**Driverless forklift that can drive in any direction**

**Who needs it and why**
- A rental firm hires out trucks by the month to warehouses with narrow aisles. Every site is different, the staff there are new to the truck, and it gets knocked about.

**What it must do**
- Carry 1,500 kg, centred 500 mm from the fork heel.
- Handle 1,200 x 800 mm pallets from the 800 mm side, through openings 100 mm high.
- Serve racks whose top beam is at 2,800 mm. The lowest pallets stand on the floor, so only forks and load may enter a rack.
- Drive forwards, sideways and diagonally, and turn on the spot.
- Travel along a 2,500 mm aisle with the 1,200 mm load lying across it.
- Travel at 0.8 m/s or more when laden, and raise a full pallet to the top level within 40 s.
- Climb short 3% ramps with the load low.
- Work 6 hours on a charge.

**What it must fit**
- Doors 2,500 mm wide and 2,500 mm high.
- Empty mass up to 3,200 kg, the limit of the firm's transporters.
- Fork mounting to ISO 2328 class 2, so that the firm's spare forks fit.
- Safety to ISO 3691-4 for driverless trucks.
- Dry, dusty halls with concrete floors.

**Upkeep**
- Wheels, batteries and electrics must come out at the depot with hand tools and a hoist.

**Making and cost**
- 150 trucks a year, at a works cost of no more than €45,000.
- The maker is a steel fabricator. There is no money for dies or moulds, and two fitters build each truck.

# The design

### What the aisle leaves for the truck

The load takes 1,200 mm of the 2,500 mm aisle. A mast, carriage and fork frame need about 335 mm more, which leaves 965 mm for everything behind them.

A counterbalanced truck fails here. With its axle under the mast, the load sits 765 mm ahead of it. A body this short has its mass about 500 mm behind, so it needs 1,500 x 765 / 500 = 2.3 t just to balance. A margin of 1.4 makes that 3.2 t before the mast is added.

Legs beside the load solve this, but they can't enter a rack with pallets on its floor. So the mast itself moves: it rolls 840 mm forward between the legs, sets the load down, and draws it back in. Drawn in, truck and load measure 2,245 mm from rear bumper to load front. The rails are 1,154 mm apart, so an 800 mm pallet keeps at least 117 mm a side even when shifted 60 mm.

### Standing on three wheels

The load wheels sit 1,350 mm ahead of the drive wheel. At full reach the load's centre is 675 mm beyond them. Batteries, drive and six ballast plates of about 25 kg each sit at the rear. I estimate that the rear wheel still carries about 810 kg then, to be confirmed on scales.

### Driving in any direction

Castors in the legs would be cheap, but they swing round at each change of direction and push the truck aside next to a rack. With 40 mm of trail, a 254 x 102 mm wheel also sweeps a radius of 172 mm. A wheel steered by a motor, 15 mm off its kingpin, sweeps 139 mm and fits a leg 290 mm wide inside.

So all three wheels steer, the rear by ±180° and the others by ±115°. Only the rear one drives, which saves two traction drives.

**Traction.** A 10 N m motor through 28:1 gives about 260 N m after losses, and 750 N m peak. Truck and load weigh 42 kN; a 3% ramp plus 2% rolling drag needs 42 x 0.05 x 0.1715 = 0.36 kN m, so ramps must be short. The gearing would allow 1.9 m/s, but I hold it to 1.0. The 32 N m brake gives 5.2 kN at the tread and stops 4.3 t in about 0.4 m from there, against 1.5 m from full speed.

**Rear steering.** Swivelling the laden wheel at a standstill takes an estimated 520 N m. A 750 W servo gives 2.39 x 50 x 6.15 x 0.9 = 660 N m.

**Leg steering.** At full reach each load wheel carries about 17 kN. With friction of 0.6 acting at a quarter of the tread width, that takes 260 N m, or 270 with the load shifted 60 mm. A 400 W servo through 277:1 gives 300, and 500 at peak.

### A mast that passes the door

A single-stage mast for this rack would stand over 3 m high and miss the 2.5 m door. Three stages would add another pair of channels with rollers and chains. Two stages close to 2,201 mm and lift 3,200 mm: two 45 mm rams raise the inner mast by 1,600, and chains double it.

Payload and fork carriage weigh about 1,750 kg and count twice on the rams; the inner mast adds 235 kg. That is 36.6 kN on 3,181 mm², or 115 bar against a 160 bar relief valve. At 50 mm/s the rams take 9.5 l/min.

The payload bends each channel with 14.7 x 0.765 / 2 = 5.6 kN m. The 140 x 53 mm profile, 19 mm thick, has a section modulus of 130 cm³, so the stress is 43 MPa. The carriage rollers stand 345 mm apart and carry 16 kN each from the payload, about 18 in all. With the load shifted 60 mm the nearer side takes about 24, against a rating of 28.

### Reach, tilt and side shift

The reach uses the same profile and rollers. Each front roller carries about 18 kN, or 20 on the side to which the load is shifted.

Two 40 mm cylinders push the mast out. At full stroke a 25 mm rod is 1,191 mm between pivots and buckles at 28 kN. At 160 bar each would push 20 kN, so port reliefs hold them to 100 bar and 12.6 kN.

The forks hang on a rocker that tilts about its upper shaft. The payload's 9.3 kN m needs 29 kN at the lower shaft, 320 mm below; a 63 mm cylinder gives 50. The fork frame slides sideways on both shafts. Bush friction is about 0.1 x (29 + 29 + 15) = 7 kN, and the 40/22 cylinder's weaker side gives 14.

### Plate, profile and sheet instead of dies

At 150 trucks a year and €45,000, nothing justifies a press tool. That settles the shapes:

- Chassis, carriage and mast are mainly S355 plate, laser- or plasma-cut and welded. The six mast and rail lengths are sawn from one rolled profile.
- Hoods, door and front cover are 2 mm DC01, cut and, but for the door, folded. The skirt that takes the knocks is 10 mm plate.
- Kingpins, axles and hubs are turned. Gears are hobbed from 42CrMo4 and induction-hardened.
- Drives, cylinders, rollers, bearings, tyres, forks, batteries and sensors are bought.

Wide weldments don't come out to a tenth of a millimetre. Machining them whole would need a very large mill, so each of the twelve rollers gets a shim of 0 to 3 mm, picked to the measured width.

### Power, hoses and seeing people

Two 25.6 V, 280 Ah packs in series hold 14.3 kWh, which allows 2.4 kW on average over six hours. One sits above each side of the chassis, under its own hood.

Five hoses and a sensor lead cross the reach in an energy chain beside the mast. Four of those hoses and the camera's lead then run over a pulley under the mast head to the carriage.

Scanners at both leg tips and one rear corner look all round, except close ahead of a lowered load, and a foam bumper guards the body at low speed only: once it has switched it gives by 55 mm at most, against 0.4 m of braking from 1.0 m/s. Someone standing in the scanners' gap could be run into, so the truck carries its load above the scanners' beams: the safety controller reads the lift encoder and releases the drive for normal travel only with the forks raised by 220 mm, laden or not. That puts the pallet 65 + 220 - 100 = 185 mm up, so a floor-level bay needs more headroom than that over its load.

Below that height the drive can't be locked altogether. Even drawn in, the fork tips stand 315 mm ahead of the legs, so the truck must roll that far with low forks to enter a pallet on the floor, and again to leave one. There the controller allows only straight travel at up to 0.1 m/s, which its speed monitor watches. A load left low could still creep into someone in the gap.

Reaching out with a low load isn't locked yet either. Empty forks must still reach out low, to enter a pallet on the floor, so both locks need a safe sensor that finds a pallet of any weight between the legs. Ram pressure can't serve: an empty pallet of 25 kg adds only 1.5 bar, and one that stands on the floor adds none. The sensor and its place have still to be worked out, and the model below has none. A stop opens both main contactors, closes the brake and shuts the valves.

### Building and servicing it

The chassis is welded and painted first, then takes ballast, cylinders and shelves. Each steering unit is built on the bench with its wheel and lowered into its leg; the drive unit hangs from one plate and drops into the bay. Electrics, covers and camera column follow. The mast carriage rolls in from the front, then the inner mast is craned in with the fork carriage.

A battery lifts out once its hood is off; on the right, the hoses that cross in front of the hood must first be unclamped and laid aside. A load wheel comes out only with its whole steering unit, and the drive unit only after the deck and the electrics, valve block and fan between the towers. I accept that for narrow legs and a short body.

### Check against the brief

- **1,500 kg at 500 mm:** to be tested; the members worked out above have margin.
- **Pallets:** met for size; lowered forks lie between 25 and 65 mm above the floor. An evenly loaded 1,200 mm pallet has its centre 600 mm from the heel, though, and the same tilt moment then allows only 1,500 x 630 / 730 = 1,290 kg. The firm has still to say whether such pallets weigh more.
- **2,800 mm beam:** met at the top level. The fork tops reach 3,265 mm, so the pallet clears the beam by 365. Floor-level bays can be served only where they have the headroom that the scanners' beams call for, which must be asked of each site.
- **Only forks and load in the rack:** to be tested. The fork heel passes the leg tips by only 5 mm, so a truck that stops 20 mm short leaves the pallet standing out by 15. The stopping error must be worked out, and the reach lengthened if it exceeds those 5 mm.
- **Any direction, 2,500 mm aisle:** met, at 2,245 mm. After drawing in a pallet the truck backs off 365 mm before it moves sideways. It can turn on the spot, as all three wheels steer past 90°, but not within the aisle.
- **0.8 m/s:** met, at 1.0.
- **40 s lift:** 32 s by calculation, to be tested.
- **3% ramps:** met for short ramps, on peak torque.
- **6 hours:** to be tested.
- **Door:** met, at 2,112 mm wide over the scanners and 2,201 + 110 = 2,311 high, with the forks raised for travel.
- **3,200 kg:** about 2,800 estimated, to be weighed.
- **ISO 2328 class 2:** not fully met. The fork bars measure 407 mm over all, so spare forks hook on, but the upper bar has only M8 holes. Notches for the forks' latches must be cut into it.
- **ISO 3691-4:** not met. The lift has its lock, but the truck can still creep with a low load, and reaching out with one isn't locked at all. No truck may go out without both locks. The rest is to be assessed.
- **Dusty halls:** to be tested. Wheel and steering bearings are sealed, but the hoods' air slots have no filter, and need one.
- **Knocks:** not shown. The skirt is 10 mm plate, but the scanner brackets stand 106 mm out from the legs and still lack a guard.
- **Depot service:** met with hand tools and a hoist, but wheels and the right battery are slow.
- **€45,000:** not costed, nor are the two fitters' hours worked out; both must be before release. One driven wheel, two mast stages, one profile, one roller type and folded covers serve it.

Other weak spots: the mast grows as soon as the forks rise, so low ceilings limit stacking. At full lift I estimate that the truck tips forward on a 13% slope, so it lifts only on level floor. Full braking alone is worth 5.2 / 42 = 12%, so the safety controller locks the drive until the reach encoder shows the mast drawn in. A level sensor on the electrical panel keeps the forks low on a slope: beyond 1°, where a 3% ramp has 1.7°, the pump is cut off as they pass 300 mm of lift, and they can then only sink. The truck can't creep up to a rack with its mast out. Even with the mast in, I estimate that a full load at the top tips the truck diagonally at 15%, so above 300 mm the drive runs only while the kingpins' sensors and the rear zero switch show all three wheels straight, and the level sensor no more than 1°, lest it drive onto a ramp with its forks up. Both encoders have two channels, and a torn wire winds in past its shortest working length, which the controller takes as a fault. A steered tyre clears its leg wall by about 6 mm, so debris there can jam it; a scraper or a wider gap has yet to be designed.

design.py (build123d, millimetres) builds the pieces and their assembly, and ends with product, the parts list, where each made piece names the folder of its shop programs. Its other words: bodies: what moves as one, the first standing still; joins: how the copies of a body hold; joints: a tree, each at 0 in the pose drawn; stops: copies that meet at the end of a range; loops: pins that close a linkage; couples: gears, screws, belts and cables; rolls: how it runs on the floor; cables: drawn only; order: each copy with the way it comes from, and how far; show: about six seconds of the product at work; along: threaded on before the wire is fixed; bends: pressed aside as the other moves; carries: the load of its use; yearly: how many are made in a year; spec: the ratings, loads, sizes and flows of such a product; drives: what moves each axis; tools: tool points with their payload. Part 1 of 5:

FILE: design.py
"""Omnidirectional driverless reach truck, 1,500 kg at 500 mm. x across, y toward the forks, z up."""

from functools import cache
from math import acos, atan2, cos, degrees, dist, pi, radians, sin, sqrt, tan

from build123d import *


X, Y, Z = Vector(1, 0, 0), Vector(0, 1, 0), Vector(0, 0, 1)
SIDES = (-1, 1)
CUT = Mode.SUBTRACT
PITCH = {3: 0.5, 4: 0.7, 5: 0.8, 6: 1, 8: 1.25, 10: 1.5, 12: 1.75, 16: 2, 20: 2.5}
CORE = {3: 2.5, 4: 3.3, 5: 4.2, 6: 5, 8: 6.8, 10: 8.5, 12: 10.2, 16: 14, 20: 17.5}
CLEAR = {3: 3.4, 4: 4.5, 5: 5.5, 6: 6.6, 8: 9, 10: 11, 12: 13.5, 16: 17.5}
tight, light, tyre_grip = 0.02, 0.012, 0.09  # interference of bearing seats, of small ones, and of press-on tyres
slip, lead_in = 0.012, 0.5  # play of a bearing ring whose load stands still; chamfer of a bore
edge_break, hand_hole = 0.3, 100  # on cut edges that a hand meets, and round holes from this size on
grind_stock = 0.15  # a side, on the bores and journals of hardened gears

reach_stroke, ram_stroke, shift_stroke = 840, 1600, 60
tilt_down, tilt_up, leg_swing = 2, 4, 115
ram_out = 350
fork_up = 2 * ram_out

# Chassis
half_width, corner_cut, body_y, leg_y = 950, 140, 570, 1800
clearance, side_z, arch_z = 70, 510, 648
skirt_t, skirt_r = 10, 30
inside_x = half_width - skirt_t
floor_t, plate_t, wall_t, thick_t = 25, 12, 20, 30
floor_z = clearance + floor_t
bulkhead_y = body_y - wall_t
leg_x, leg_z, leg_cover_t = 630, 370, 4
leg_wall_z = leg_z - leg_cover_t
leg_inside = inside_x - leg_x - wall_t
leg_mid = inside_x - leg_inside / 2
chin_y, chin_z = 1600, 150
tie_y, sole_y = 1050, 1475
leg_cover_spots = [(x, y) for y in (610, 1010, leg_y - wall_t / 2) for x in (-110, 110)]
bay_x, seat_z, seat_t, well_d = 350, 470, 30, 450
shelf_z = leg_z - plate_t
ledge_w, ledge_h, ledge_l, ledge_holes = 30, 40, 200, (-75, 0, 75)
ballast_x, ballast_w, ballast_l, ballast_t, ballast_count, ballast_holes = 470, 130, 500, 50, 3, (-150, 150)
vent_z, vent_l = 495, 820
peep_z, peep_d, peep_screws = 300, 90, (-56, 56)
socket_z, socket_w, socket_h, socket_screws = 435, 100, 64, (-43, 43)
slot_z, slot_off, slot_size = 147, 35, (32, 12, 5)
contact_y, contact_z, contact_screws, strip_y = 370, 430, (-85, 85), 24
edge_t, edge_in, edge_lip, edge_h, edge_rear, edge_side = 10, 45, 15, 26, 80, 30
edge_hole = 5.8  # ISO 273 coarse, for M5 screws up to 1,900 apart
edge_spots = [(s * x, y) for s in SIDES for x, y in ((250, 28), (760, 28), (922, 190), (922, 530))]
buffer_x, buffer_z, buffer_d, buffer_l = 200, 175, 30, 30  # the last 5 of the reach squeeze them, at both ends
home_switch_at, switch_l, switch_pitch, switch_gap = (250, 215), 60, 1, 2

# Drive and steering unit
drive_y, drive_d, drive_w, rim_d = 280, 343, 140, 203.2  # press-on tyre 13.5 x 5.5 x 8 in
drive_z = drive_d / 2
module, ring_teeth, pinion_teeth, backlash = 2.5, 123, 20, 0.15
steer_offset = module * (ring_teeth + pinion_teeth) / 2
ring_z, ring_w, slew_h, slew_step = 405, 25, 35, 5
slew_bore, slew_race, slew_d, slew_inner_pcd, slew_outer_pcd, ring_bore = 160, 236, 300, 200, 272, 240
slew_register = 4  # how far the gear case's spigot enters the outer ring
pilot_d, pilot_h, pilot_grip = 170, 10, 0.08  # the pilot's collar in the inner ring, and its interference in the seat
zero_switch_y, zero_lift = -slew_outer_pcd / 2, 4  # one screw of the slewing ring stands proud, as the target of the zero switch
seat_top, seat_half, seat_l = seat_z + seat_t, 382, 420
seat_spots = [(s * (bay_x + wall_t / 2), y) for s in SIDES for y in (-170, 0, 170)]
motor_pilot, motor_pcd, motor_h, brake_pcd, brake_h = 130, 230, 300, 132, 55
servo_pilot, servo_spots = 60, [(x, y) for x in (-48, 48) for y in (-48, 48)]
spur_ratio, bevel_ratio, lay_x = 4, 7, -120
rim_web, rim_pilot, rim_pcd, tyre_stop = (-58, -38), 70, 105, 3
pack_at, pack_screws, tank_out = (250, -86), (-108, 108), 95

# Steered load wheels
axle_y, load_d, load_w, hub_d, tread_offset = 1630, 254, 102, 165.1, 15  # press-on tyre 10 x 4 x 6.5 in
load_z = load_d / 2
leg_gear_teeth, leg_pinion_teeth, leg_gear_w, leg_gear_web, leg_gear_pcd = 84, 17, 30, 10, 120
leg_pinion_y = -module * (leg_gear_teeth + leg_pinion_teeth) / 2
crown_z, crown_t, crown_d, collar_d = 258, 27, 184, 84
head_z, head_t, head_back, head_front = 298, 40, -170, 68
head_spots = [(s * (leg_inside - ledge_w) / 2, (head_back + head_front) / 2 + y) for s in SIDES for y in ledge_holes]
taper, taper_gap, taper_z = (65, 100, 23), 4, 293  # ISO 355 bearing 32013
taper_top = taper_z + 2 * taper[2] + taper_gap
wheel_bearing, pinion_bearing, sheave_bearing = (45, 85, 19), (25, 62, 17), (30, 62, 23.8)  # 6209, 6305, 3206
wheel_span, arm_x, arm_t, arm_w, arm_hole = 55, 42, 40, 100, 40
disc_t, disc_pcd, kingpin_pcd, shim_t = 8, 26, 36, 1
magnet_h, angle_gap, angle_screws = 5, 1, (-66, 66)
pulley_d, pulley_hub, belt_w, belt_span = 85, 18, 21, 184  # 34 teeth of 8 mm pitch, belt 640 long
pulley_z = head_z + head_t
gearmotor_y = leg_pinion_y - belt_span
gearmotor_spots, belt_slack, belt_take_up = [(x, y) for x in (-85, 85) for y in (-190, 30)], 22, 3

# Reach carriage and mast, with the mast closed and drawn in
channel_w, channel_h, channel_t, channel_gap = 140, 53, 19, 4
roller_d, roller_w, stub_d, stub_hole, stub_pilot, stub_collar, stub_l = 101.2, 28, 50, 16, 6, 4.5, 24
roller_shim_t = 1.5  # 0 to 3, picked to the measured width of each weldment before its rollers go on
roller_seat = stub_collar + roller_shim_t
rail_z, rail_back, reach_rollers, arm_way = 215, 150, (215, 855), (542, 290)  # the rails and the carriage's arms run back under the batteries
rail_stop_l, rail_stop_t, rail_stop_screws, rail_buffer = 30, 30, (-27, 27), 16
rail_stop_y = leg_y - rail_stop_l / 2
reach_x, heavy_t = leg_x - channel_h - channel_gap, 25
mast_x, mast_back, mast_top, inner_z, inner_top = 265, 630, 2130, 100, 2155
mast_y, mast_front = mast_back + channel_w / 2, mast_back + channel_w
inner_x = mast_x - channel_h - channel_gap
carriage_x = inner_x - channel_h - channel_gap
inner_rollers, carriage_rollers = (155, 510), (155, 500)
beam, beam_wall, beam_y = 160, 10, 595
beam_front, beam_top = beam_y + beam, floor_z + beam
cheek_z, cheek_waist = 900, 665
reach_ram_x, reach_ram_z, trunnion_y, reach_eye_y, eye_w = 480, 300, 590, 941, 20
trunnion_d, trunnion_half, trunnion_block, trunnion_screws = 20, 32, (20, 40, 76), (-26, 26)
trunnion_x = trunnion_half + 1 + trunnion_block[0] / 2
port_d, port_out, lift_port_z = 20, 48, 30  # the cylinders' port bosses
ram_x, ram_y, barrel_d, ram_d = 310, 620, 60, 45
ram_z = beam_top + plate_t
tie_back, tie_ear, tie_half = 520, 560, 365
tie_heights, anchor_tie_z = (1800, mast_top - wall_t), 1580
anchor_z, head_top = anchor_tie_z + thick_t, inner_top + thick_t
inner_tie_t, inner_tie_h, inner_tie_heights = 15, 130, (110, 1000)
sheave_x, sheave_y, sheave_z, chain_r, chain_d = 88, 640, 2075, 63, 16
hanger_x, hanger_screws, axle_d, hose_d, hose_lanes = 42, (-24, 24), 36, 11, (-30, -15, 0, 15, 30)
clamp_l, clamp_t, clamp_h, clamp_screws, clamp_washer_t, encoder_lane, lift_lane, lead_d = 140, 16, 25, (-60, 60), 1.6, 43, -45, 6
loop_x, loop_z, loop_ends, loop_drop, guide_t, guard_z, guard_clamp_z = 540, 1000, (596, 729), 550, 10, 1130, 1300  # the energy chain, and the guard behind the mast
take_up, anchor_stud, anchor_h = 45, 105, 45  # each anchor stands off its plate, on a jam nut
wire_x, wire_screws = 165, (-36, 36)
reach_wire_x, reach_wire_z, reach_lead_at, wire_post_y = -388, 420, (-378, 485), 720

# Carriage, rocker and fork frame, lowered; ISO 2328 class 2A
shaft_y, shaft_heights, shaft_d, shaft_l, ear_r, bush_d = 835, (150, 470), 60, 700, 47, 65
bridge_z, pin_y, pin_d, lug_x, carriage_tie_z, dimple = 250, 671, 25, 16, 395, 5
carriage_back = mast_back + 15
rocker_x, shift_z, shift_screws, slider_x = carriage_x + 2, 330, (-32, 32), 260
tilt_sensor_z, shaft_lead = 240, (0.5, 2)
bar_y, bar_t, bar_h, bar_l, bar_z, bar_span, lip_w, lip_h = 885, 40, 90, 620, 101, 407, 16, 13
bar_front, bar_top = bar_y + bar_t, bar_z + bar_span
fork_x, fork_w, fork_t, fork_l, fork_z = 230, 100, 40, 1150, 25
fork_face, fork_places = bar_front + fork_t, range(110, fork_x + 1, 40)  # the forks lock at 320 to 560 over their outsides
rest_half, rest_knee, rest_top, rest_t, rest_rail_z = 400, (500, 565), 1030, 10, 600
slat_places, camera_screws = (-310, -155, 0, 155, 310), (-40, 40)

# Tower, hoods and door
skin_t, skin_r, skin_back, top_z = 2, 3, 12, 1180
skin_front = bulkhead_y - skin_t
hood_z, shoulder_z, door_half, deck_t, deck_y = 495, 900, 425, 8, 376
deck_z = top_z - deck_t
wing_x, shoulder_r = 800, 40  # where the hood's rear corner is cut off; the blend of its shoulder, outside
hood_line = [(938, hood_z), (938, 580), (786, shoulder_z), (575, shoulder_z), (475, deck_z + skin_t), (door_half + 3, deck_z + skin_t)]
hood_ease = [(0, 0), (0, 0), (0, 0), (0, 1.8), (0, 0.2), (0, 0.2)]  # relief at each fold, rear and front
tower_x, tower_t, tower_flange = 390, 6, 68
loom_at, link_at, lead_at, charge_at = (430, 640), (415, 922), (150, 890), (95, 600)  # cable ways in the tower's webs
hose_window, window_size, hose_y = (278, 168), (110, 90, 20), 468
skin_screw_x, hood_screw_x = 417, 452
door_screws, hood_screws, front_screws, top_screws = (700, 1140), (805, 1135), (560, 850), (60, 330)
foot_screws = (100, 460)
handle_x, handle_z, handle_screws = 345, 1085, (-46, 46)
isolator_z, isolator_w, isolator_h, isolator_screws = 958, 130, 120, [(x, y) for x in (-50, 50) for y in (-45, 45)]
post_x, post_z, post_w, post_h, post_out, post_t, post_r, post_screws = 785, 975, 80, 170, 90, 6, 10, (-145, -105)
stiffener_t = 8
unit_screws, unit_out = (-25, 25), 50
side_sensor_y, side_sensor_z, side_lead_at, post_lead_at = 1450, 255, (1375, 268), (735, 862)
scanner_lead_at = (1700, 190)
scanner_y, scanner_z, scanner_w, scanner_out, scanner_screws, scanner_drop = 1755, 215, 70, 70, (-20, 20), -42
scanner_along = -47  # along the cut corner, so that the rear scanner's axis lies 13 behind the skirt and it sees all along it
battery_x, battery_size = 630, (300, 470, 480)
battery_spots = [(x, y) for x in (-110, 110) for y in (-250, 250)]

# Column, screen box and head
column_w, column_d, column_t, column_y, foot_t, tray_z, tray_t = 200, 100, 5, 240, 8, 1900, 6
column_front = column_y + column_d / 2
foot_spots = [(x, column_y + y) for x in (-130, 130) for y in (-55, 55)]
box_half, box_back, box_z, box_top, box_r = 315, -30, 1385, 1735, 30
screen_z, screen_spots = 1572, [(x, y) for x in (-142, 142) for y in (-85, 85)]
button_z, button_places, button_hole = 1423, (-116, -58, 0, 58, 116), 22.5  # IEC 60947-5-1 panel hole
lid_spots = [(x, z) for x in (-70, 70) for z in (1420, 1700)]
beacon_at, computer_at, switch_at, box_screws = (-215, 225), (205, 180), (-205, 180), (-35, 35)
gland_x, gland_y, gland_hole, deck_glands = 260, 60, 20.5, [(-260, 60), (260, 150)]
column_ways, way_heights, lamp_lead_z = (-50, 0, 50), (1520, 1660), 1850
side_gland_z, lead_hole, lamp_hole, way_hole, loom_hole = 1433, 12, 16, 25, 70
eye_screws, spot_x, line_x, lamp_screws = (-122, 122), 212, 305, (-22, 22)
plug_at, pendant_at, aerial_at, deck_screws = (170, 65), (335, 75), (40, 60), (-45, 45)

# Electrical panel and hydraulics
panel_y, panel_t, panel_r, panel_z, panel_top = 540, 6, 9, 520, 890
panel_screws = [(505, z) for z in (560, 850)]
inverter_at, inverter_spots = [(-290, 615), (-135, 615)], [(x, y) for x in (-60, 60) for y in (-81, 81)]
servo_drive_at, safety_at, converter_at = [(-315, 805), (-215, 805), (-115, 805)], (0, 805), (170, 615)
bus_at, level_at, ear_screws = (20, 615), (290, 805), (-66, 66)
fuse_y, fuse_x, fuse_foot_x, fuse_top, fuse_foot_spots = 160, (-335, -35), -125, 990, [(-305, 205), (-155, 205)]  # the fuse panel, right behind the door
fuse_at, contactor_at, precharge_at = (-75, 905), [(-145, 905), (-225, 905)], (-300, 905)
fuse_box_at, charger_at = (-95, 745), [(-280, 745), (-200, 745)]
board_at, board_size, board_t, spacer_h = (170, 805), (140, 90), 1.6, 10
board_plugs = {"supply": (-45, -36), "reach": (62, -27), "tilt": (62, -9), "shift": (62, 9), "lift": (62, 27),
               "horn": (-48, 36), "fan": (-32, 36), "beacon": (-16, 36), "lamps": (18, 36), "stop": (41.5, -39)}
board_spots = [(x, y) for x in (-65, 0, 65) for y in (-40, 40)]
manifold_y, manifold_z, manifold_size = 370, 790, (60, 80, 180)
valve_places, valve_h = (-63, -21, 21, 63), 37
valve_screws, valve_port = [(x, s * y) for x, y in ((-12, 11.25), (12, 12)) for s in SIDES], 4.5  # ISO 4401-02 mounting face
valve_ports = {"P": (0, 9, 30), "T": (0, -9, 18), "B": (7.7, 0, 15), "A": (-7.7, 0, 46)}  # y and z on that face, and the depth of each drilling
gallery_y, cross_d, port_pitch, port_core, port_depth = {"P": 2.5, "T": -26}, 6, 1.5, 10.5, 12  # ISO 9974 ports M12 x 1.5
plug_d, plug_pitch, plug_l = 8, 1, 6  # ISO 9974 plugs M8 x 1
manifold_screws = [(-28, -42), (-28, 42)]
fan_at, fan_spots, horn_at = (200, 1050), [(-52.5, -52.5), (52.5, 52.5)], (110, 780)


# ---------------------------------------------------------------- features

def at(point, way=Z):
    """A place whose z axis points along way."""
    return Plane(point, z_dir=way).location


def ring_of(pcd, count, z=0, start=0):
    return [Vector(pcd / 2, 0, z).rotate(Axis.Z, start + 360 * k / count) for k in range(count)]


def both(half):
    """An outline that is symmetric about x = 0, from its right half."""
    return [*half, *((-x, y) for x, y in reversed(half))]


def block(x0, x1, y0, y1, z0, z1, r=0, mode=Mode.ADD):
    """A box between its faces, with upright edges of radius r."""
    with BuildSketch(Plane.XY.offset(min(z0, z1))) as plan, Locations(((x0 + x1) / 2, (y0 + y1) / 2)):
        RectangleRounded(abs(x1 - x0), abs(y1 - y0), r) if r else Rectangle(abs(x1 - x0), abs(y1 - y0))
    extrude(plan.sketch, abs(z1 - z0), mode=mode)


def boss(d, points, way, length, mode=Mode.ADD):
    with Locations(*(at(p, way) for p in points)):
        Cylinder(d / 2, length, align=(Align.CENTER, Align.CENTER, Align.MIN), mode=mode)


def hole(d, points, way, depth):
    boss(d, points, way, depth, CUT)


def drilled(d, points, way, depth):
    """Blind holes that end in the drill's point."""
    hole(d, points, way, depth)
    with Locations(*(at(Vector(p) + way * depth, way) for p in points)):
        Cone(d / 2, 0, d / 2 / tan(radians(59)), align=(Align.CENTER, Align.CENTER, Align.MIN), mode=CUT)


def tapped(size, points, way, depth):
    """Blind threads, drilled three pitches deeper."""
    drilled(CORE[size], points, way, depth + 3 * PITCH[size])
    hole(size, points, way, depth)


def countersunk(size, points, way, depth):
    """Seats for ISO 10642 heads."""
    hole(CLEAR[size], points, way, depth)
    with Locations(*(at(p, way) for p in points)):
        Cone(1.12 * size, CLEAR[size] / 2, 1.12 * size - CLEAR[size] / 2, align=(Align.CENTER, Align.CENTER, Align.MIN), mode=CUT)


def bored(d, points, way, depth, ends=1):
    """Through bores with a lead-in at the mouth, or at both ends."""
    hole(d, points, way, depth)
    with Locations(*(at(Vector(p) + way * far, way * sign) for p in points for far, sign in ((0, 1), (depth, -1))[:ends])):
        Cone(d / 2 + lead_in, d / 2, lead_in, align=(Align.CENTER, Align.CENTER, Align.MIN), mode=CUT)


def turned(profile, edge=0.5, plane=Plane.XY, mode=Mode.ADD):
    """Revolves (radius, height) points, given anticlockwise, and chamfers their square outside corners."""
    points = []
    for a, b, c in zip(profile[-1:] + profile, profile, profile[1:] + profile[:1]):
        into, out = (Vector(b) - Vector(a)).normalized(), (Vector(c) - Vector(b)).normalized()
        points += [Vector(b) - into * edge, Vector(b) + out * edge] if edge and b[0] and into.cross(out).Z > 0.99 else [Vector(b)]
    with BuildSketch(Plane(plane.origin, plane.x_dir, -plane.y_dir)) as section:
        Polygon(*((p.X, p.Y) for p in points), align=None)
    revolve(section.sketch, Axis(plane.origin, plane.z_dir), mode=mode)


def flat(plane, t, *corners, shoulder=None):
    """One flat of a sheet, t thick above its plane; a corner named as shoulder follows the hood's blend."""
    with BuildSketch(plane) as face:
        Polygon(*corners, align=None)
        if shoulder:
            fillet(face.vertices().sort_by_distance(shoulder)[0], shoulder_r)
    extrude(face.sketch, t, dir=plane.z_dir)


def bend(plane, a, b, angle, r, t):
    """Bends the sheet along its edge a to b, up or (negative) down. Gives the plane of the next flat, which lies left of that edge."""
    a, b = plane.from_local_coords(a), plane.from_local_coords(b)
    along, up = (b - a).normalized(), plane.z_dir
    axis = Axis(a + up * (r + t if angle > 0 else -r), along if angle > 0 else -along)
    revolve(Face(Wire.make_polygon([a, b, b + up * t, a + up * t])), axis, abs(angle))
    turn = Axis((0, 0, 0), axis.direction)
    start = a + along * (plane.origin - a).dot(along)
    return Plane(axis.position + (start - axis.position).rotate(turn, abs(angle)), along, up.rotate(turn, abs(angle)))


def break_edges(piece, t):
    """Breaks the cut edges on both sides of a sheet or plate, t thick. They are dressed with a hand grinder, before welding and coating."""
    normals = {}
    for face in piece.faces():
        for edge in face.edges():
            normals.setdefault(edge, []).append(face.normal_at(edge @ 0.5))
    square = [edge for edge, (a, *b) in normals.items() if b and abs(a.dot(b[0])) < 0.1]
    chamfer([edge for edge in square if abs(edge.length - t) > 0.01 and not (edge.is_closed and edge.length < pi * hand_hole)], edge_break)


def setback(angle, r):
    return r * tan(radians(abs(angle)) / 2)


def toothed(teeth, z0, z1):
    """Cuts a blank to involute teeth of 20 degrees; one tooth points along +x. The hob's root radius is left out"""
    pitch_r = module * teeth / 2
    base_r, root_r, tip_r = pitch_r * cos(radians(20)), pitch_r - 1.25 * module, pitch_r + module + 0.1
    involute = lambda r: tan(acos(base_r / r)) - acos(base_r / r)
    half_gap = lambda r: (pi * module / 2 + backlash) / (2 * pitch_r) - involute(pitch_r) + involute(max(r, base_r))
    point = lambda r, s, k: Vector(r, 0, z0).rotate(Axis.Z, 360 * (k + 0.5) / teeth + s * degrees(half_gap(r)))
    foot_r, edges = max(base_r, root_r), []
    for k in range(teeth):
        for s in SIDES:
            edges.append(Edge.make_three_point_arc(point(foot_r, s, k), point((foot_r + tip_r) / 2, s, k), point(tip_r, s, k)))
            if foot_r > root_r:
                edges.append(Edge.make_line(point(root_r, s, k), point(foot_r, s, k)))
        edges += [Edge.make_line(point(root_r, -1, k), point(root_r, 1, k)), Edge.make_line(point(tip_r, 1, k), point(tip_r, -1, k + 1))]
    extrude(Face(Wire.make_circle(tip_r + 2, Plane.XY.offset(z0)), [Wire(edges)]), z1 - z0, dir=Z, clean=False, mode=CUT)


def tip_radius(teeth):
    return module * (teeth + 2) / 2


def corner_face(side):
    """The outside of a cut rear corner: x along it, y up."""
    return Plane((side * (half_width - corner_cut / 2), corner_cut / 2, 0), (1, side, 0), (side, -1, 0))


def flank(side, y):
    """The outside of the truck's side at y: x along it, y up."""
    return Plane((side * half_width, y, 0), (0, side, 0), (side, 0, 0))


def on(plane, spots, centre=(0, 0), height=0):
    return [plane.from_local_coords((centre[0] + x, centre[1] + y, height)) for x, y in spots]


def row(offsets):
    return [(x, 0) for x in offsets]


def stack(offsets):
    return [(0, y) for y in offsets]


def plan(spots, z=0, centre=(0, 0)):
    return on(Plane.XY, spots, centre, z)


# ---------------------------------------------------------------- chassis

def plan_outline(offset, front):
    """The body's plan, offset outward from the skirt's outside."""
    slant = offset * tan(radians(22.5))
    return both([(half_width - corner_cut + slant, -offset), (half_width + offset, corner_cut - slant), (half_width + offset, front)])


def rounded_plan(offset, front):
    with BuildSketch() as outline:
        Polygon(*plan_outline(offset, front), align=None)
        fillet(outline.vertices().filter_by(lambda v: v.Y < body_y / 2), max(skirt_r + skirt_t + offset, 10))
    return outline.sketch


def make_skirt(dressed=True):
    back = setback(45, skirt_r + skirt_t)
    rear_half, cut_l = half_width - corner_cut - back, corner_cut * sqrt(2) - 2 * back
    rear = Plane.XZ.offset(-skirt_t)
    with BuildPart() as skirt:
        with BuildSketch(rear):
            with BuildLine():
                Polyline((-rear_half, side_z), (-rear_half, clearance), (rear_half, clearance), (rear_half, side_z))
                ThreePointArc((rear_half, side_z), (0, arch_z), (-rear_half, side_z))
            make_face()
            with Locations((0, vent_z)):
                SlotOverall(vent_l, skirt_t, mode=CUT)
            with Locations((0, peep_z)):
                Circle(peep_d / 2, mode=CUT)
        extrude(amount=skirt_t)
        for s in SIDES:
            low, high = sorted((-s * clearance, -s * side_z))
            cut = bend(rear, (s * rear_half, -s * low), (s * rear_half, -s * high), -45, skirt_r, skirt_t)
            flat(cut, skirt_t, (low, 0), (high, 0), (high, cut_l), (low, cut_l))
            side = bend(cut, (low, cut_l), (high, cut_l), -45, skirt_r, skirt_t)
            flat(side, skirt_t, (low, 0), (high, 0), (high, body_y - corner_cut - back), (low, body_y - corner_cut - back))
            with BuildSketch(corner_face(s)), Locations((s * slot_off, slot_z)):
                RectangleRounded(*slot_size)
            extrude(amount=-skirt_t, mode=CUT)
        with BuildSketch(corner_face(-1)), Locations((0, socket_z)):
            RectangleRounded(socket_w, socket_h, 6)
        extrude(amount=-skirt_t, mode=CUT)
        hole(5, on(corner_face(-1), stack(socket_screws), (0, socket_z)), -corner_face(-1).z_dir, skirt_t)
        hole(6, on(corner_face(1), row(scanner_screws), (scanner_along, scanner_z + scanner_drop)), -corner_face(1).z_dir, skirt_t)
        hole(5, on(Plane.XZ, row(peep_screws), (0, peep_z)), Y, skirt_t)
        hole(6, on(flank(1, contact_y), row(contact_screws), (0, contact_z)), -X, skirt_t)
        hole(30, on(flank(1, contact_y), [(0, contact_z)]), -X, skirt_t)
        if dressed:
            break_edges(skirt, skirt_t)
    return skirt.part


def make_floor(dressed=True):
    with BuildPart() as floor:
        with BuildSketch():
            add(rounded_plan(-skirt_t, body_y))
            with Locations((0, drive_y)):
                Circle(well_d / 2, mode=CUT)
        extrude(amount=floor_t)
        hole(16, [(s * ballast_x, drive_y + y, 0) for s in SIDES for y in ballast_holes], Z, floor_t)
        tapped(5, plan(edge_spots), Z, 14)
        if dressed:
            break_edges(floor, floor_t)
    return floor.part


def make_bulkhead(dressed=True):
    with BuildPart() as wall:
        with BuildSketch(Plane.XZ):
            Polygon(*both([(arm_way[0], floor_z), arm_way, (leg_x, arm_way[1]), (leg_x, shelf_z), (inside_x, shelf_z), (inside_x, side_z)]), align=None)
            with Locations(*((s * reach_ram_x, reach_ram_z + 12) for s in SIDES)):
                SlotOverall(84, 58, rotation=90, mode=CUT)  # barrel, port boss and hose pass here
        extrude(amount=wall_t)
        hole(lead_hole + 2, on(Plane.XZ, [reach_lead_at]), -Y, wall_t)
        hole(10, [(s * reach_ram_x + k * trunnion_x, 0, reach_ram_z + z) for s in SIDES for k in SIDES for z in trunnion_screws], -Y, wall_t)
        hole(8, [(s * buffer_x, 0, buffer_z) for s in SIDES], -Y, wall_t)
        hole(12, on(Plane.XZ, [home_switch_at]), -Y, wall_t)
        hole(5, [(reach_wire_x, 0, reach_wire_z + z) for z in wire_screws], -Y, wall_t)
        if dressed:
            break_edges(wall, wall_t)
    return wall.part


def make_trunnion_block():
    wide, deep, high = trunnion_block
    with BuildPart() as bearing:
        block(-wide / 2, wide / 2, 0, deep, -high / 2, high / 2)
        hole(trunnion_d + 0.25, [(-wide / 2, trunnion_y - body_y, 0)], X, wide)
        hole(CLEAR[10], [(0, 0, z) for z in trunnion_screws], Y, deep)
    return bearing.part


def make_bay_wall():
    with BuildPart() as wall:
        with BuildSketch(Plane.YZ):
            Polygon((skirt_t, floor_z), (bulkhead_y, floor_z), (bulkhead_y, seat_z), (skirt_t, seat_z), align=None)
            with Locations((480, 290), (90, 290)):
                Circle(45, mode=CUT)
        extrude(amount=wall_t / 2, both=True)
        tapped(10, [(0, drive_y + y, seat_z) for x, y in seat_spots if x > 0], -Z, 24)
    return wall.part


leg_tip = [(body_y, clearance), (chin_y, clearance), (leg_y, chin_z), (leg_y, leg_wall_z), (body_y, leg_wall_z)]


def make_leg_spine(dressed=True):
    with BuildPart() as spine:
        with BuildSketch(Plane.YZ):
            Polygon((skirt_t, floor_z), (body_y, floor_z), *leg_tip, (body_y, shelf_z), (skirt_t, shelf_z), align=None)
        extrude(amount=wall_t / 2, both=True)
        tapped(10, [(0, drive_y + y, shelf_z) for y in ballast_holes], -Z, 22)
        if dressed:
            break_edges(spine, wall_t)
    return spine.part


def make_leg_side(dressed=True):
    with BuildPart() as side:
        with BuildSketch(Plane.YZ):
            Polygon(*leg_tip, align=None)
            with Locations(side_lead_at, scanner_lead_at):
                Circle(lead_hole / 2, mode=CUT)
        extrude(amount=skirt_t / 2, both=True)
        hole(6, [(-skirt_t / 2, side_sensor_y, side_sensor_z + z) for z in post_screws], X, skirt_t)
        hole(6, [(-skirt_t / 2, scanner_y + y, scanner_z + scanner_drop) for y in scanner_screws], X, skirt_t)
        if dressed:
            break_edges(side, skirt_t)
    return side.part


def make_leg_tie():
    with BuildPart() as tie:
        block(-leg_inside / 2, leg_inside / 2, body_y, tie_y, 0, plate_t)
        hole(5, plan([p for p in leg_cover_spots if p[1] < tie_y]), Z, plate_t)
    return tie.part


def make_leg_sole(dressed=True):
    with BuildPart() as sole:
        block(-leg_inside / 2, leg_inside / 2, body_y, sole_y, 0, plate_t)
        hole(10, plan(gearmotor_spots, 0, (0, axle_y + gearmotor_y)), Z, plate_t)
        if dressed:
            break_edges(sole, plate_t)
    return sole.part


def make_leg_nose(dressed=True):
    with BuildPart() as nose:
        block(-leg_inside / 2, leg_inside / 2, leg_y - wall_t, leg_y, chin_z, leg_wall_z)
        tapped(5, plan([p for p in leg_cover_spots if p[1] > tie_y], leg_wall_z), -Z, 15)
        if dressed:
            break_edges(nose, wall_t)
    return nose.part


def make_leg_cover(dressed=True):
    half = leg_inside / 2 + skirt_t
    with BuildPart() as cover:
        block(-half, half, body_y + 1, leg_y, 0, leg_cover_t, r=4)
        countersunk(5, plan(leg_cover_spots, leg_cover_t), -Z, leg_cover_t)
        if dressed:
            break_edges(cover, leg_cover_t)
    return cover.part


def channel(length):
    """Hot-rolled mast profile along z, its back at y = 0, open toward +y."""
    block(-channel_w / 2, channel_w / 2, 0, channel_h, 0, length)
    block(channel_t - channel_w / 2, channel_w / 2 - channel_t, channel_t, channel_h, 0, length, mode=CUT)


def make_reach_rail():
    with BuildPart() as rail:
        channel(leg_y - rail_back)
        hole(10, [(x, 0, rail_stop_y - rail_back) for x in rail_stop_screws], Y, channel_t)
    return rail.part


def make_rail_stop():
    with BuildPart() as stop:
        block(-45, 45, -rail_stop_l / 2, rail_stop_l / 2, 0, rail_stop_t)
        countersunk(10, plan(row(rail_stop_screws), rail_stop_t), -Z, rail_stop_t)
        hole(8, [(0, -rail_stop_l / 2, rail_buffer)], Y, rail_stop_l)
    return stop.part


def make_ledge():
    with BuildPart() as ledge:
        block(-ledge_w / 2, ledge_w / 2, -ledge_l / 2, ledge_l / 2, -ledge_h, 0)
        hole(10, plan(stack(ledge_holes)), -Z, ledge_h)
    return ledge.part


def make_ballast():
    with BuildPart() as slab:
        block(-ballast_w / 2, ballast_w / 2, -ballast_l / 2, ballast_l / 2, 0, ballast_t, r=25)
        hole(CLEAR[16], plan(stack(ballast_holes)), Z, ballast_t)
    return slab.part


shelf_spots = [(bay_x + wall_t + ledge_w / 2, y) for y in ledge_holes[::2]] + [(leg_x + wall_t / 2, y) for y in ballast_holes]
shelf_taps = [(hood_screw_x, y - drive_y) for y in foot_screws] + [(battery_x + x, y) for x, y in battery_spots]


def make_shelf():
    with BuildPart() as shelf:
        block(bay_x + wall_t + 0.5, 800, -266, 266, 0, plate_t, r=8)
        countersunk(10, plan(shelf_spots, plate_t), -Z, plate_t)
        hole(10, plan(shelf_taps), Z, plate_t)
    return shelf.part


def make_edge_carrier(dressed=True):
    """The safety edge's backing, flush with the skirt."""
    with BuildPart() as carrier:
        with BuildSketch():
            add(rounded_plan(0, body_y))
            add(rounded_plan(-edge_in, body_y), mode=CUT)
        extrude(amount=edge_t)
        hole(edge_hole, plan(edge_spots), Z, edge_t)
        if dressed:
            break_edges(carrier, edge_t)
    return carrier.part


def make_peep_cover():
    with BuildPart() as cover:
        boss(134, [(0, 0, 0)], Z, leg_cover_t)
        countersunk(5, plan(row(peep_screws), leg_cover_t), -Z, leg_cover_t)
    return cover.part


# ---------------------------------------------------------------- drive and steering unit

def make_drive_seat():
    with BuildPart() as seat:
        block(-seat_half, seat_half, -seat_l / 2, seat_l / 2, 0, seat_t, r=20)
        bored(motor_pilot, [(0, 0, 0)], Z, seat_t, 2)
        bored(servo_pilot, [(-steer_offset, 0, 0)], Z, seat_t, 2)
        hole(CLEAR[10], plan(seat_spots), Z, seat_t)
        hole(CLEAR[10], ring_of(slew_inner_pcd, 6), Z, seat_t)
        hole(18, ring_of(slew_inner_pcd, 6, seat_t), -Z, 11)
        hole(10, ring_of(motor_pcd, 4, 0, 45) + plan(stack(pack_screws), 0, pack_at), Z, seat_t)
        hole(12, [(0, zero_switch_y, 0)], Z, seat_t)
        tapped(8, plan(servo_spots, seat_t, (-steer_offset, 0)) + plan(fuse_foot_spots, seat_t, (0, -drive_y)), -Z, 18)
    return seat.part


def make_slew_pilot():
    """Centres the slewing bearing's inner ring on the bore that centres the motor. Its collar is shut in between ring and seat."""
    bore, spigot, seat = 55, (pilot_d - 0.04) / 2, (motor_pilot + pilot_grip) / 2
    with BuildPart() as pilot:
        turned([(bore, -pilot_h), (spigot, -pilot_h), (spigot, 0), (seat, 0), (seat, 16), (bore, 16)], 1)
    return pilot.part


def make_ring_gear(cut=True):
    bore = ring_bore / 2 - (0 if cut else grind_stock)
    with BuildPart() as gear:
        turned([(bore, 0), (tip_radius(ring_teeth), 0), (tip_radius(ring_teeth), ring_w), (bore, ring_w)])
        if cut:
            toothed(ring_teeth, 0, ring_w)
            hole(CLEAR[10], ring_of(slew_outer_pcd, 8), Z, ring_w)
    return gear.part


servo_shaft, servo_key = 22, (6, 13.8)  # DIN 6885 keyway: width, and depth from the axis


def make_steer_pinion(cut=True):
    bore = servo_shaft / 2 - (0 if cut else grind_stock)
    with BuildPart() as pinion:
        turned([(bore, 0), (tip_radius(pinion_teeth), 0), (tip_radius(pinion_teeth), ring_w + 2), (bore, ring_w + 2)])
        if cut:
            toothed(pinion_teeth, 0, ring_w + 2)
            block(0, servo_key[1], -servo_key[0] / 2, servo_key[0] / 2, 0, ring_w + 2, mode=CUT)
    return pinion.part


def tyre_seat(d, width):
    """The seat of a press-on tyre, with the shoulder that it is pressed against. As bought, the band is 0.2 to 0.3 under its nominal bore; drawn nominal"""
    seat, half = (d + tyre_grip) / 2, width / 2
    return [(d / 2 + 4, -half - tyre_stop), (d / 2 + 4, -half), (seat, -half), (seat, half)]


def make_drive_rim(cut=True):
    inside, half = 85, drive_w / 2
    with BuildPart() as rim:
        turned([(inside, -half - tyre_stop), *tyre_seat(rim_d, drive_w), (inside, half), (inside, rim_web[1]), (rim_pilot / 2, rim_web[1]),
                (rim_pilot / 2, rim_web[0]), (inside, rim_web[0])], 1)
        if cut:
            hole(CLEAR[12], ring_of(rim_pcd, 6, rim_web[0]), Z, rim_web[1] - rim_web[0])
    return rim.part


# ---------------------------------------------------------------- steered load wheels

def make_kingpin(cut=True):
    journal, gear_z, top = (taper[0] + tight) / 2, crown_z + crown_t, taper_top - shim_t
    with BuildPart() as pin:
        turned([(0, crown_z), (crown_d / 2, crown_z), (crown_d / 2, gear_z), (collar_d / 2 - 0.02, gear_z), (collar_d / 2 - 0.02, taper_z),
                (journal, taper_z), (journal, top), (0, top)], 1)
        if cut:
            tapped(8, ring_of(kingpin_pcd, 3, top), -Z, 16)
            hole(8, ring_of(leg_gear_pcd, 6, crown_z), Z, crown_t)
    return pin.part


def make_wheel_arm():
    with BuildPart() as arm:
        with BuildSketch(Plane.YZ):
            with Locations((0, load_z)):
                Circle(arm_w / 2)
                Rectangle(arm_w, crown_z - load_z, align=(Align.CENTER, Align.MIN))
                Circle(arm_hole / 2, mode=CUT)
        extrude(amount=arm_t)
    return arm.part


axle_collar = arm_x + tread_offset - wheel_span / 2 - wheel_bearing[2]
axle_end = axle_collar + wheel_span + 2 * wheel_bearing[2]


def make_stub_axle(cut=True):
    spigot, journal = arm_hole / 2 - 0.3, (wheel_bearing[0] - slip) / 2
    with BuildPart() as axle:
        turned([(0, 8 - arm_t), (spigot, 8 - arm_t), (spigot, 0), (28, 0), (28, axle_collar), (journal, axle_collar), (journal, axle_end - 1), (0, axle_end - 1)], 1)
        if cut:
            tapped(8, ring_of(disc_pcd, 3, axle_end - 1), -Z, 16)
    return axle.part


def make_load_hub():
    """The tyre's band closes the seats by about 0.04, which the bearings' C4 clearance takes."""
    seat, half = (wheel_bearing[1] - light) / 2, load_w / 2
    with BuildPart() as hub:
        turned([(seat, -half - tyre_stop), *tyre_seat(hub_d, load_w), (seat, half), (seat, wheel_span / 2), (38.5, wheel_span / 2),
                (38.5, -wheel_span / 2), (seat, -wheel_span / 2)], 1)
    return hub.part


def spacer(bore, outside, length):
    with BuildPart() as tube:
        turned([(bore / 2, 0), (outside / 2, 0), (outside / 2, length), (bore / 2, length)])
    return tube.part


def make_wheel_spacer():
    return spacer(wheel_bearing[0] + 0.5, 55, wheel_span)


def make_clamp_disc():
    with BuildPart() as disc:
        boss(57, [(0, 0, 0)], Z, disc_t)
        hole(CLEAR[8], ring_of(disc_pcd, 3), Z, disc_t)
    return disc.part


def make_kingpin_disc():
    with BuildPart() as disc:
        boss(76, [(0, 0, 0)], Z, disc_t)
        hole(CLEAR[8], ring_of(kingpin_pcd, 3), Z, disc_t)
        hole(8, [(0, 0, 0)], Z, disc_t)
    return disc.part


def make_leg_gear(cut=True):
    """Its web lies on the kingpin's crown, and its rim hangs round it."""
    bore, recess, tip, low = collar_d / 2 - (0 if cut else grind_stock), crown_d / 2 + 1, tip_radius(leg_gear_teeth), leg_gear_web - leg_gear_w
    with BuildPart() as gear:
        turned([(bore, 0), (recess, 0), (recess, low), (tip, low), (tip, leg_gear_web), (bore, leg_gear_web)])
        if cut:
            toothed(leg_gear_teeth, low, leg_gear_web)
            countersunk(8, ring_of(leg_gear_pcd, 6, leg_gear_web), -Z, leg_gear_web)
    return gear.part


leg_key, leg_keyseat = (8, 7, 16), 8.5  # DIN 6885 key: width, height, length; its seat from the axis
leg_gear_top, pinion_top = crown_z + crown_t + leg_gear_web, pulley_z + pulley_hub - 0.5
pinion_z, teeth_top = leg_gear_top - leg_gear_w - 1, leg_gear_top + 1


def keyseat(top):
    """An open keyseat at the upper end of a 25 mm shaft."""
    with BuildSketch(Plane.YZ.offset(leg_keyseat)) as seat, Locations((0, top)):
        SlotCenterToCenter(2 * (leg_key[2] - leg_key[0] / 2), leg_key[0], rotation=90)
    extrude(seat.sketch, leg_key[1], mode=CUT)


pinion_journal, pulley_seat = pinion_bearing[0] + light, pinion_bearing[0] - 0.04


def make_leg_pinion(cut=True):
    tip, stock = tip_radius(leg_pinion_teeth), 0 if cut else grind_stock
    journal, seat = pinion_journal / 2 + stock, pulley_seat / 2 + stock
    with BuildPart() as pinion:
        turned([(0, pinion_z), (tip, pinion_z), (tip, teeth_top), (16.5, teeth_top), (16.5, head_z), (journal, head_z), (journal, pulley_z),
                (seat, pulley_z + 0.5), (seat, pinion_top), (0, pinion_top)])
        if cut:
            toothed(leg_pinion_teeth, pinion_z, teeth_top)
            keyseat(pinion_top)
            tapped(10, [(0, 0, pinion_top)], -Z, 20)
    return pinion.part


def make_steering_head():
    with BuildPart() as head:
        block(2 - leg_inside / 2, leg_inside / 2 - 2, head_back, head_front, 0, head_t, r=8)
        for y, d, fit, w in ((0, taper[1], -tight, taper_z + taper[2] - head_z), (leg_pinion_y, pinion_bearing[1], slip, pinion_bearing[2])):
            seat, upper = (d + fit) / 2, head_t - w
            turned([(0, 0), (seat + 0.5, 0), (seat, 0.5), (seat, w), (d / 2 - 3, w), (d / 2 - 3, upper), (seat, upper), (seat, head_t - 0.5),
                    (seat + 0.5, head_t), (0, head_t)], 0, Plane((0, y, 0)), CUT)
        hole(CLEAR[10], plan(head_spots), Z, head_t)
        tapped(5, plan(row(angle_screws), head_t), -Z, 12)
    return head.part


# ---------------------------------------------------------------- reach carriage

def make_roller_stub():
    spigot, journal = stub_hole / 2 - 0.1, (stub_d + tight) / 2
    with BuildPart() as stub:
        turned([(0, -stub_pilot), (spigot, -stub_pilot), (spigot, 0), (31, 0), (31, stub_collar), (journal, stub_collar), (journal, stub_collar + stub_l), (0, stub_collar + stub_l)], 0.8)
    return stub.part


def make_reach_base(dressed=True):
    with BuildPart() as base:
        block(-reach_x, reach_x, beam_y, mast_front, 0, floor_t)
        if dressed:
            break_edges(base, floor_t)
    return base.part


def make_reach_side(dressed=True):
    tail, knee = reach_rollers[0] - 45, reach_rollers[1]
    with BuildPart() as side:
        with BuildSketch(Plane.YZ):
            Polygon((beam_y, floor_z), (knee, floor_z), (fork_face, rail_z - 15), (fork_face, rail_z + 90), (knee, 340), (beam_y + 60, 340), (beam_y - 15, rail_z + 65),
                    (tail, rail_z + 45), (tail, rail_z - 45), (beam_y - 40, rail_z - 75), align=None)
        extrude(amount=heavy_t / 2, both=True)
        hole(stub_hole, [(-heavy_t / 2, y, rail_z) for y in reach_rollers], X, heavy_t)
        if dressed:
            break_edges(side, heavy_t)
    return side.part


beam_l = reach_x - mast_x - 2 * heavy_t


def make_reach_beam():
    with BuildPart() as tube:
        with BuildSketch(Plane.YZ):
            RectangleRounded(beam, beam, 2 * beam_wall)
            RectangleRounded(beam - 2 * beam_wall, beam - 2 * beam_wall, beam_wall, mode=CUT)
        extrude(amount=beam_l / 2, both=True)
        hole(6, [(0, -beam / 2, 0)], Y, beam_wall)  # vent
    return tube.part


def make_mast_cheek(dressed=True):
    """Welded along the outer channel's web, so that both carry the mast's moment into the beam."""
    with BuildPart() as cheek:
        with BuildSketch(Plane.YZ) as outline:
            Polygon((beam_y, floor_z), (beam_front, floor_z), (beam_front, cheek_z), (beam_front - 40, cheek_z), (cheek_waist, cheek_z - 300), (cheek_waist, beam_top), (beam_y, beam_top), align=None)
            fillet(outline.vertices().sort_by_distance((cheek_waist, beam_top))[0], 12)
        extrude(amount=heavy_t / 2, both=True)
        if dressed:
            break_edges(cheek, heavy_t)
    return cheek.part


def make_reach_tie():
    with BuildPart() as tie:
        block(-mast_x, mast_x, 0, plate_t, 0, beam)
    return tie.part


def make_reach_lug(dressed=True):
    inside, outside, back = reach_ram_x - 26, reach_x - heavy_t, 2 * reach_eye_y - fork_face
    with BuildPart() as lug:
        with BuildSketch():
            Polygon((inside, back), (reach_ram_x + 32, back), (outside, back - 55), (outside, fork_face), (inside, fork_face), align=None)
        extrude(amount=heavy_t / 2, both=True)
        hole(20, [(reach_ram_x, reach_eye_y, -heavy_t / 2)], Z, heavy_t)
        if dressed:
            break_edges(lug, heavy_t)
    return lug.part


def make_wire_post():
    with BuildPart() as post:
        block(-15, 15, 0, 8, beam_top, reach_wire_z + 15)
        hole(4, [(0, 0, reach_wire_z)], Y, 8)
    return post.part


def make_ram_pad():
    with BuildPart() as pad:
        block(-42, 42, -32, 32, 0, plate_t, r=6)
        hole(25.5, [(0, 0, 0)], Z, plate_t)
    return pad.part


# ---------------------------------------------------------------- mast

def make_outer_channel():
    with BuildPart() as upright:
        channel(mast_top - floor_z)
    return upright.part


def make_inner_channel():
    with BuildPart() as upright:
        channel(inner_top - inner_z)
        drilled(stub_hole, [(0, 0, z - inner_z) for z in inner_rollers], Y, stub_pilot + 1)  # blind, so that the side rollers' track is whole
    return upright.part


def tie_plate(throat, t):
    """A tie round the back of the outer mast, with a saddle for each ram, open for its port boss, and a root gap beside each channel."""
    with BuildSketch() as outline:
        Polygon(*both([(230, tie_back), (280, tie_ear), (tie_half - 20, tie_ear), (tie_half, tie_ear + 20), (tie_half, ram_y + 40), (ram_x - 10, 720),
                       (mast_x + 1, 720), (mast_x + 1, mast_back), (inner_x + 6, mast_back), (inner_x + 6, throat)]), align=None)
        with Locations(*((s * ram_x, ram_y) for s in SIDES)):
            Circle(barrel_d / 2 + 1, mode=CUT)
        with Locations(*((s * tie_half, ram_y) for s in SIDES)):
            Rectangle(2 * (tie_half - ram_x), port_d + 6, mode=CUT)
    extrude(outline.sketch, t, dir=Z)


def make_mast_tie(dressed=True):
    with BuildPart() as tie:
        tie_plate(sheave_y - chain_r - 15, wall_t)
        hole(10, [(s * ram_x, tie_ear, wall_t / 2) for s in SIDES], Y, ram_y - tie_ear)
        if dressed:
            break_edges(tie, wall_t)
    return tie.part


def make_anchor_tie(dressed=True):
    with BuildPart() as tie:
        tie_plate(mast_back - inner_tie_t - 5, thick_t)
        with BuildSketch(), Locations((0, sheave_y - chain_r)):
            SlotOverall(112, 37)
        extrude(amount=thick_t, mode=CUT)
        hole(CLEAR[16], [(s * sheave_x, sheave_y - chain_r, 0) for s in SIDES], Z, thick_t)
        tapped(5, plan(row(wire_screws), thick_t, (wire_x, sheave_y - chain_r)), -Z, 12)
        if dressed:
            break_edges(tie, thick_t)
    return tie.part


clamp_squeeze = 0.5  # by this much the closed halves pinch each hose and lead
clamp_grooves = [(lead_d, lead_d, (encoder_lane, hose_lanes[0])), (hose_d + 1, hose_d, (lift_lane, *hose_lanes[1:]))]  # the groove's diameter, the line's, and their places


def make_hose_clamp():
    """One of two like halves, with its grooves in the face z = 0."""
    with BuildPart() as half:
        block(-clamp_l / 2, clamp_l / 2, -clamp_h / 2, clamp_h / 2, -clamp_t, 0)
        for groove, line, lanes in clamp_grooves:
            hole(groove, [(x, -clamp_h / 2, (groove - line + clamp_squeeze) / 2) for x in lanes], Y, clamp_h)
        hole(CLEAR[6], plan(row(clamp_screws)), -Z, clamp_t)
    return half.part


def make_clamp_bar():
    with BuildPart() as bar:
        block(-clamp_l / 2, clamp_l / 2, -clamp_h / 2, clamp_h / 2, -clamp_t, 0)
        hole(6, plan(row(clamp_screws)), -Z, clamp_t)
    return bar.part


def clamp_plate(x0, x1, z0, z1, clamp_z, dressed):
    """A plate in front of y = 0 that takes a hose clamp."""
    with BuildPart() as plate:
        block(x0, x1, 0, guide_t, z0, z1)
        hole(6, [(x, 0, clamp_z) for x in clamp_screws], Y, guide_t)
        if dressed:
            break_edges(plate, guide_t)
    return plate.part


def make_hose_post(dressed=True):
    """Carries the energy chain's fixed end, on the bulkhead."""
    return clamp_plate(-clamp_l / 2, clamp_l / 2, side_z - 80, loop_z + 20, loop_z, dressed)


def make_hose_arm(dressed=True):
    """Carries the energy chain's moving end, beside the mast."""
    return clamp_plate(mast_x - loop_x, clamp_l / 2, loop_z - 40, loop_z + 40, loop_z, dressed)


def make_hose_guard(dressed=True):
    """Keeps the hoses off the rising inner mast."""
    return clamp_plate(-clamp_l / 2, clamp_l / 2, guard_z, anchor_tie_z, guard_clamp_z, dressed)


def make_mast_shield(dressed=True):
    with BuildPart() as shield:
        block(-222, 222, 0, skirt_t, 0, tie_heights[1] - tie_heights[0] - wall_t)
        if dressed:
            break_edges(shield, skirt_t)
    return shield.part


def make_inner_tie():
    with BuildPart() as tie:
        block(10 - inner_x, inner_x - 10, -inner_tie_t, 0, 0, inner_tie_h)
    return tie.part


hanger_spots = [(s * (hanger_x + wall_t / 2), sheave_y + y) for s in SIDES for y in hanger_screws]


def make_mast_head(dressed=True):
    with BuildPart() as head:
        with BuildSketch():
            Polygon(*both([(265, 565), (350, 590), (350, 655), (inner_x + 20, mast_front)]), align=None)
        extrude(amount=thick_t, dir=Z)
        hole(CLEAR[16], [(s * ram_x, ram_y, 0) for s in SIDES], Z, thick_t)
        hole(CLEAR[10], plan(hanger_spots), Z, thick_t)
        if dressed:
            break_edges(head, thick_t)
    return head.part


def make_sheave_hanger():
    with BuildPart() as hanger:
        with BuildSketch(Plane.YZ):
            Circle(40)
            Rectangle(80, inner_top - sheave_z, align=(Align.CENTER, Align.MIN))
        extrude(amount=wall_t / 2, both=True)
        hole(sheave_bearing[0] + 0.05, [(-wall_t / 2, 0, 0)], X, wall_t)
        tapped(10, plan(stack(hanger_screws), inner_top - sheave_z), -Z, 24)
    return hanger.part


sheave_end = sheave_x + sheave_bearing[2] / 2


def make_sheave_axle(cut=True):
    """Each end screw clamps bearing, spacer and hanger against a shoulder; the hose pulley runs between the shoulders."""
    journal, end = sheave_bearing[0] / 2 - 0.01, sheave_end - 0.5
    with BuildPart() as axle:
        turned([(0, -end), (journal, -end), (journal, -hanger_x), (axle_d / 2, -hanger_x), (axle_d / 2, hanger_x), (journal, hanger_x), (journal, end), (0, end)])
        if cut:
            for s in SIDES:
                tapped(12, [(0, 0, s * end)], -s * Z, 24)
    return axle.part


def make_sheave_spacer():
    return spacer(sheave_bearing[0] + 0.5, 38, sheave_end - sheave_bearing[2] - hanger_x - wall_t)


def make_chain_sheave():
    seat, tread, half = (sheave_bearing[1] - tight) / 2, chain_r - chain_d / 2, sheave_bearing[2] / 2
    with BuildPart() as sheave:
        turned([(27.5, -18), (tread + 9, -18), (tread + 9, -13), (tread, -13), (tread, 13), (tread + 9, 13), (tread + 9, 18), (seat, 18), (seat, -half), (27.5, -half)])
    return sheave.part


def make_hose_pulley():
    tread, half, bore = chain_r - hose_d / 2, hanger_x - 0.5, axle_d / 2 + 0.1
    grooves = [p for x in hose_lanes for p in ((chain_r + 3, x - 6), (tread, x - 6), (tread, x + 6), (chain_r + 3, x + 6))]
    with BuildPart() as pulley:
        turned([(bore, -half), (chain_r + 3, -half), *grooves, (chain_r + 3, half), (bore, half)])
    return pulley.part


# ---------------------------------------------------------------- carriage, rocker and fork frame

def make_carriage_side():
    top = shaft_heights[1]
    with BuildPart() as side:
        with BuildSketch(Plane.YZ):
            Polygon((carriage_back, 105), (mast_front, 105), (mast_front, top - 80), (shaft_y + 20, top - 40), (shaft_y + 10, top + ear_r - 2), (mast_front, 545), (carriage_back, 545), align=None)
            with Locations((shaft_y, top)):
                Circle(ear_r)
        extrude(amount=wall_t / 2, both=True)
        bored(bush_d, [(-wall_t / 2, shaft_y, top)], X, wall_t, 2)
        hole(stub_hole, [(-wall_t / 2, mast_y, z) for z in carriage_rollers], X, wall_t)
    return side.part


carriage_inside = carriage_x - wall_t

def make_carriage_bridge():
    with BuildPart() as bridge:
        block(-carriage_inside, carriage_inside, carriage_back, mast_front, 0, heavy_t)
        with BuildSketch(), Locations((0, sheave_y + chain_r)):
            Circle(19)
        extrude(amount=heavy_t, mode=CUT)
        hole(CLEAR[16], [(s * sheave_x, sheave_y + chain_r, 0) for s in SIDES], Z, heavy_t)
    return bridge.part


def make_carriage_tie():
    with BuildPart() as tie:
        block(-carriage_inside, carriage_inside, -wall_t, 0, 0, 140)
    return tie.part


def make_tilt_lug():
    low = shaft_heights[0]
    with BuildPart() as lug:
        with BuildSketch(Plane.YZ):
            Polygon((pin_y - 22, low - 30), (pin_y + 26, low - 30), (pin_y + 26, low + 48), (mast_front - 10, bridge_z - 20), (mast_front - 10, bridge_z), (carriage_back, bridge_z), (pin_y - 22, low + 30), align=None)
        extrude(amount=wall_t / 2, both=True)
        hole(pin_d, [(-wall_t / 2, pin_y, low)], X, wall_t)
    return lug.part


def make_tilt_pin(cut=True):
    half = lug_x + wall_t
    with BuildPart() as pin:
        turned([(0, -half - 5), (16, -half - 5), (16, -half), (pin_d / 2 - 0.12, -half), (pin_d / 2 - 0.12, half + 0.5), (0, half + 0.5)], 0.8)
        if cut:
            tapped(10, [(0, 0, half + 0.5)], -Z, 20)
    return pin.part


def make_rocker_plate():
    low, high = shaft_heights
    with BuildPart() as plate:
        with BuildSketch(Plane.YZ), Locations((0, (low + high) / 2)):
            SlotCenterToCenter(high - low, 2 * ear_r, rotation=90)
        extrude(amount=heavy_t / 2, both=True)
        bored(shaft_d + 0.04, [(heavy_t / 2, 0, z) for z in shaft_heights], -X, heavy_t)
        hole(25, [(-heavy_t / 2, 0, shift_z)], X, heavy_t)
        hole(CLEAR[8], [(-heavy_t / 2, 0, shift_z + z) for z in shift_screws], X, heavy_t)
        for s, z in zip(SIDES, shaft_heights):
            hole(10, [(0, 0, z)], s * Z, ear_r)
    return plate.part


def make_slide_shaft():
    r, half = shaft_d / 2, shaft_l / 2
    with BuildPart() as shaft:
        turned([(0, -half), (r - shaft_lead[0], -half), (r, shaft_lead[1] - half), (r, half - shaft_lead[1]), (r - shaft_lead[0], half), (0, half)], 0)
        tapped(8, [(r / 2, 0, half)], -Z, 16)  # for the fitting handle, which sets its depth and turns the dimples to their screws
        drilled(10.5, [(shaft_d / 2, 0, s * (rocker_x + heavy_t / 2)) for s in SIDES], -X, dimple)  # the set screws enter here
    return shaft.part


def make_slider():
    low, high = shaft_heights
    with BuildPart() as slider:
        with BuildSketch(Plane.YZ) as outline:
            Polygon((-ear_r, low - ear_r), (bar_y - shaft_y, low - ear_r), (bar_y - shaft_y, high + ear_r), (-ear_r, high + ear_r), align=None)
            fillet(outline.vertices().group_by(Axis.X)[0], ear_r)
        extrude(amount=heavy_t / 2, both=True)
        bored(bush_d, [(heavy_t / 2, 0, z) for z in shaft_heights], -X, heavy_t)
        tapped(5, [(-heavy_t / 2, y, tilt_sensor_z) for y in wire_screws], X, 12)
        hole(CLEAR[16], [(-heavy_t / 2, 0, shift_z)], X, heavy_t)
    return slider.part
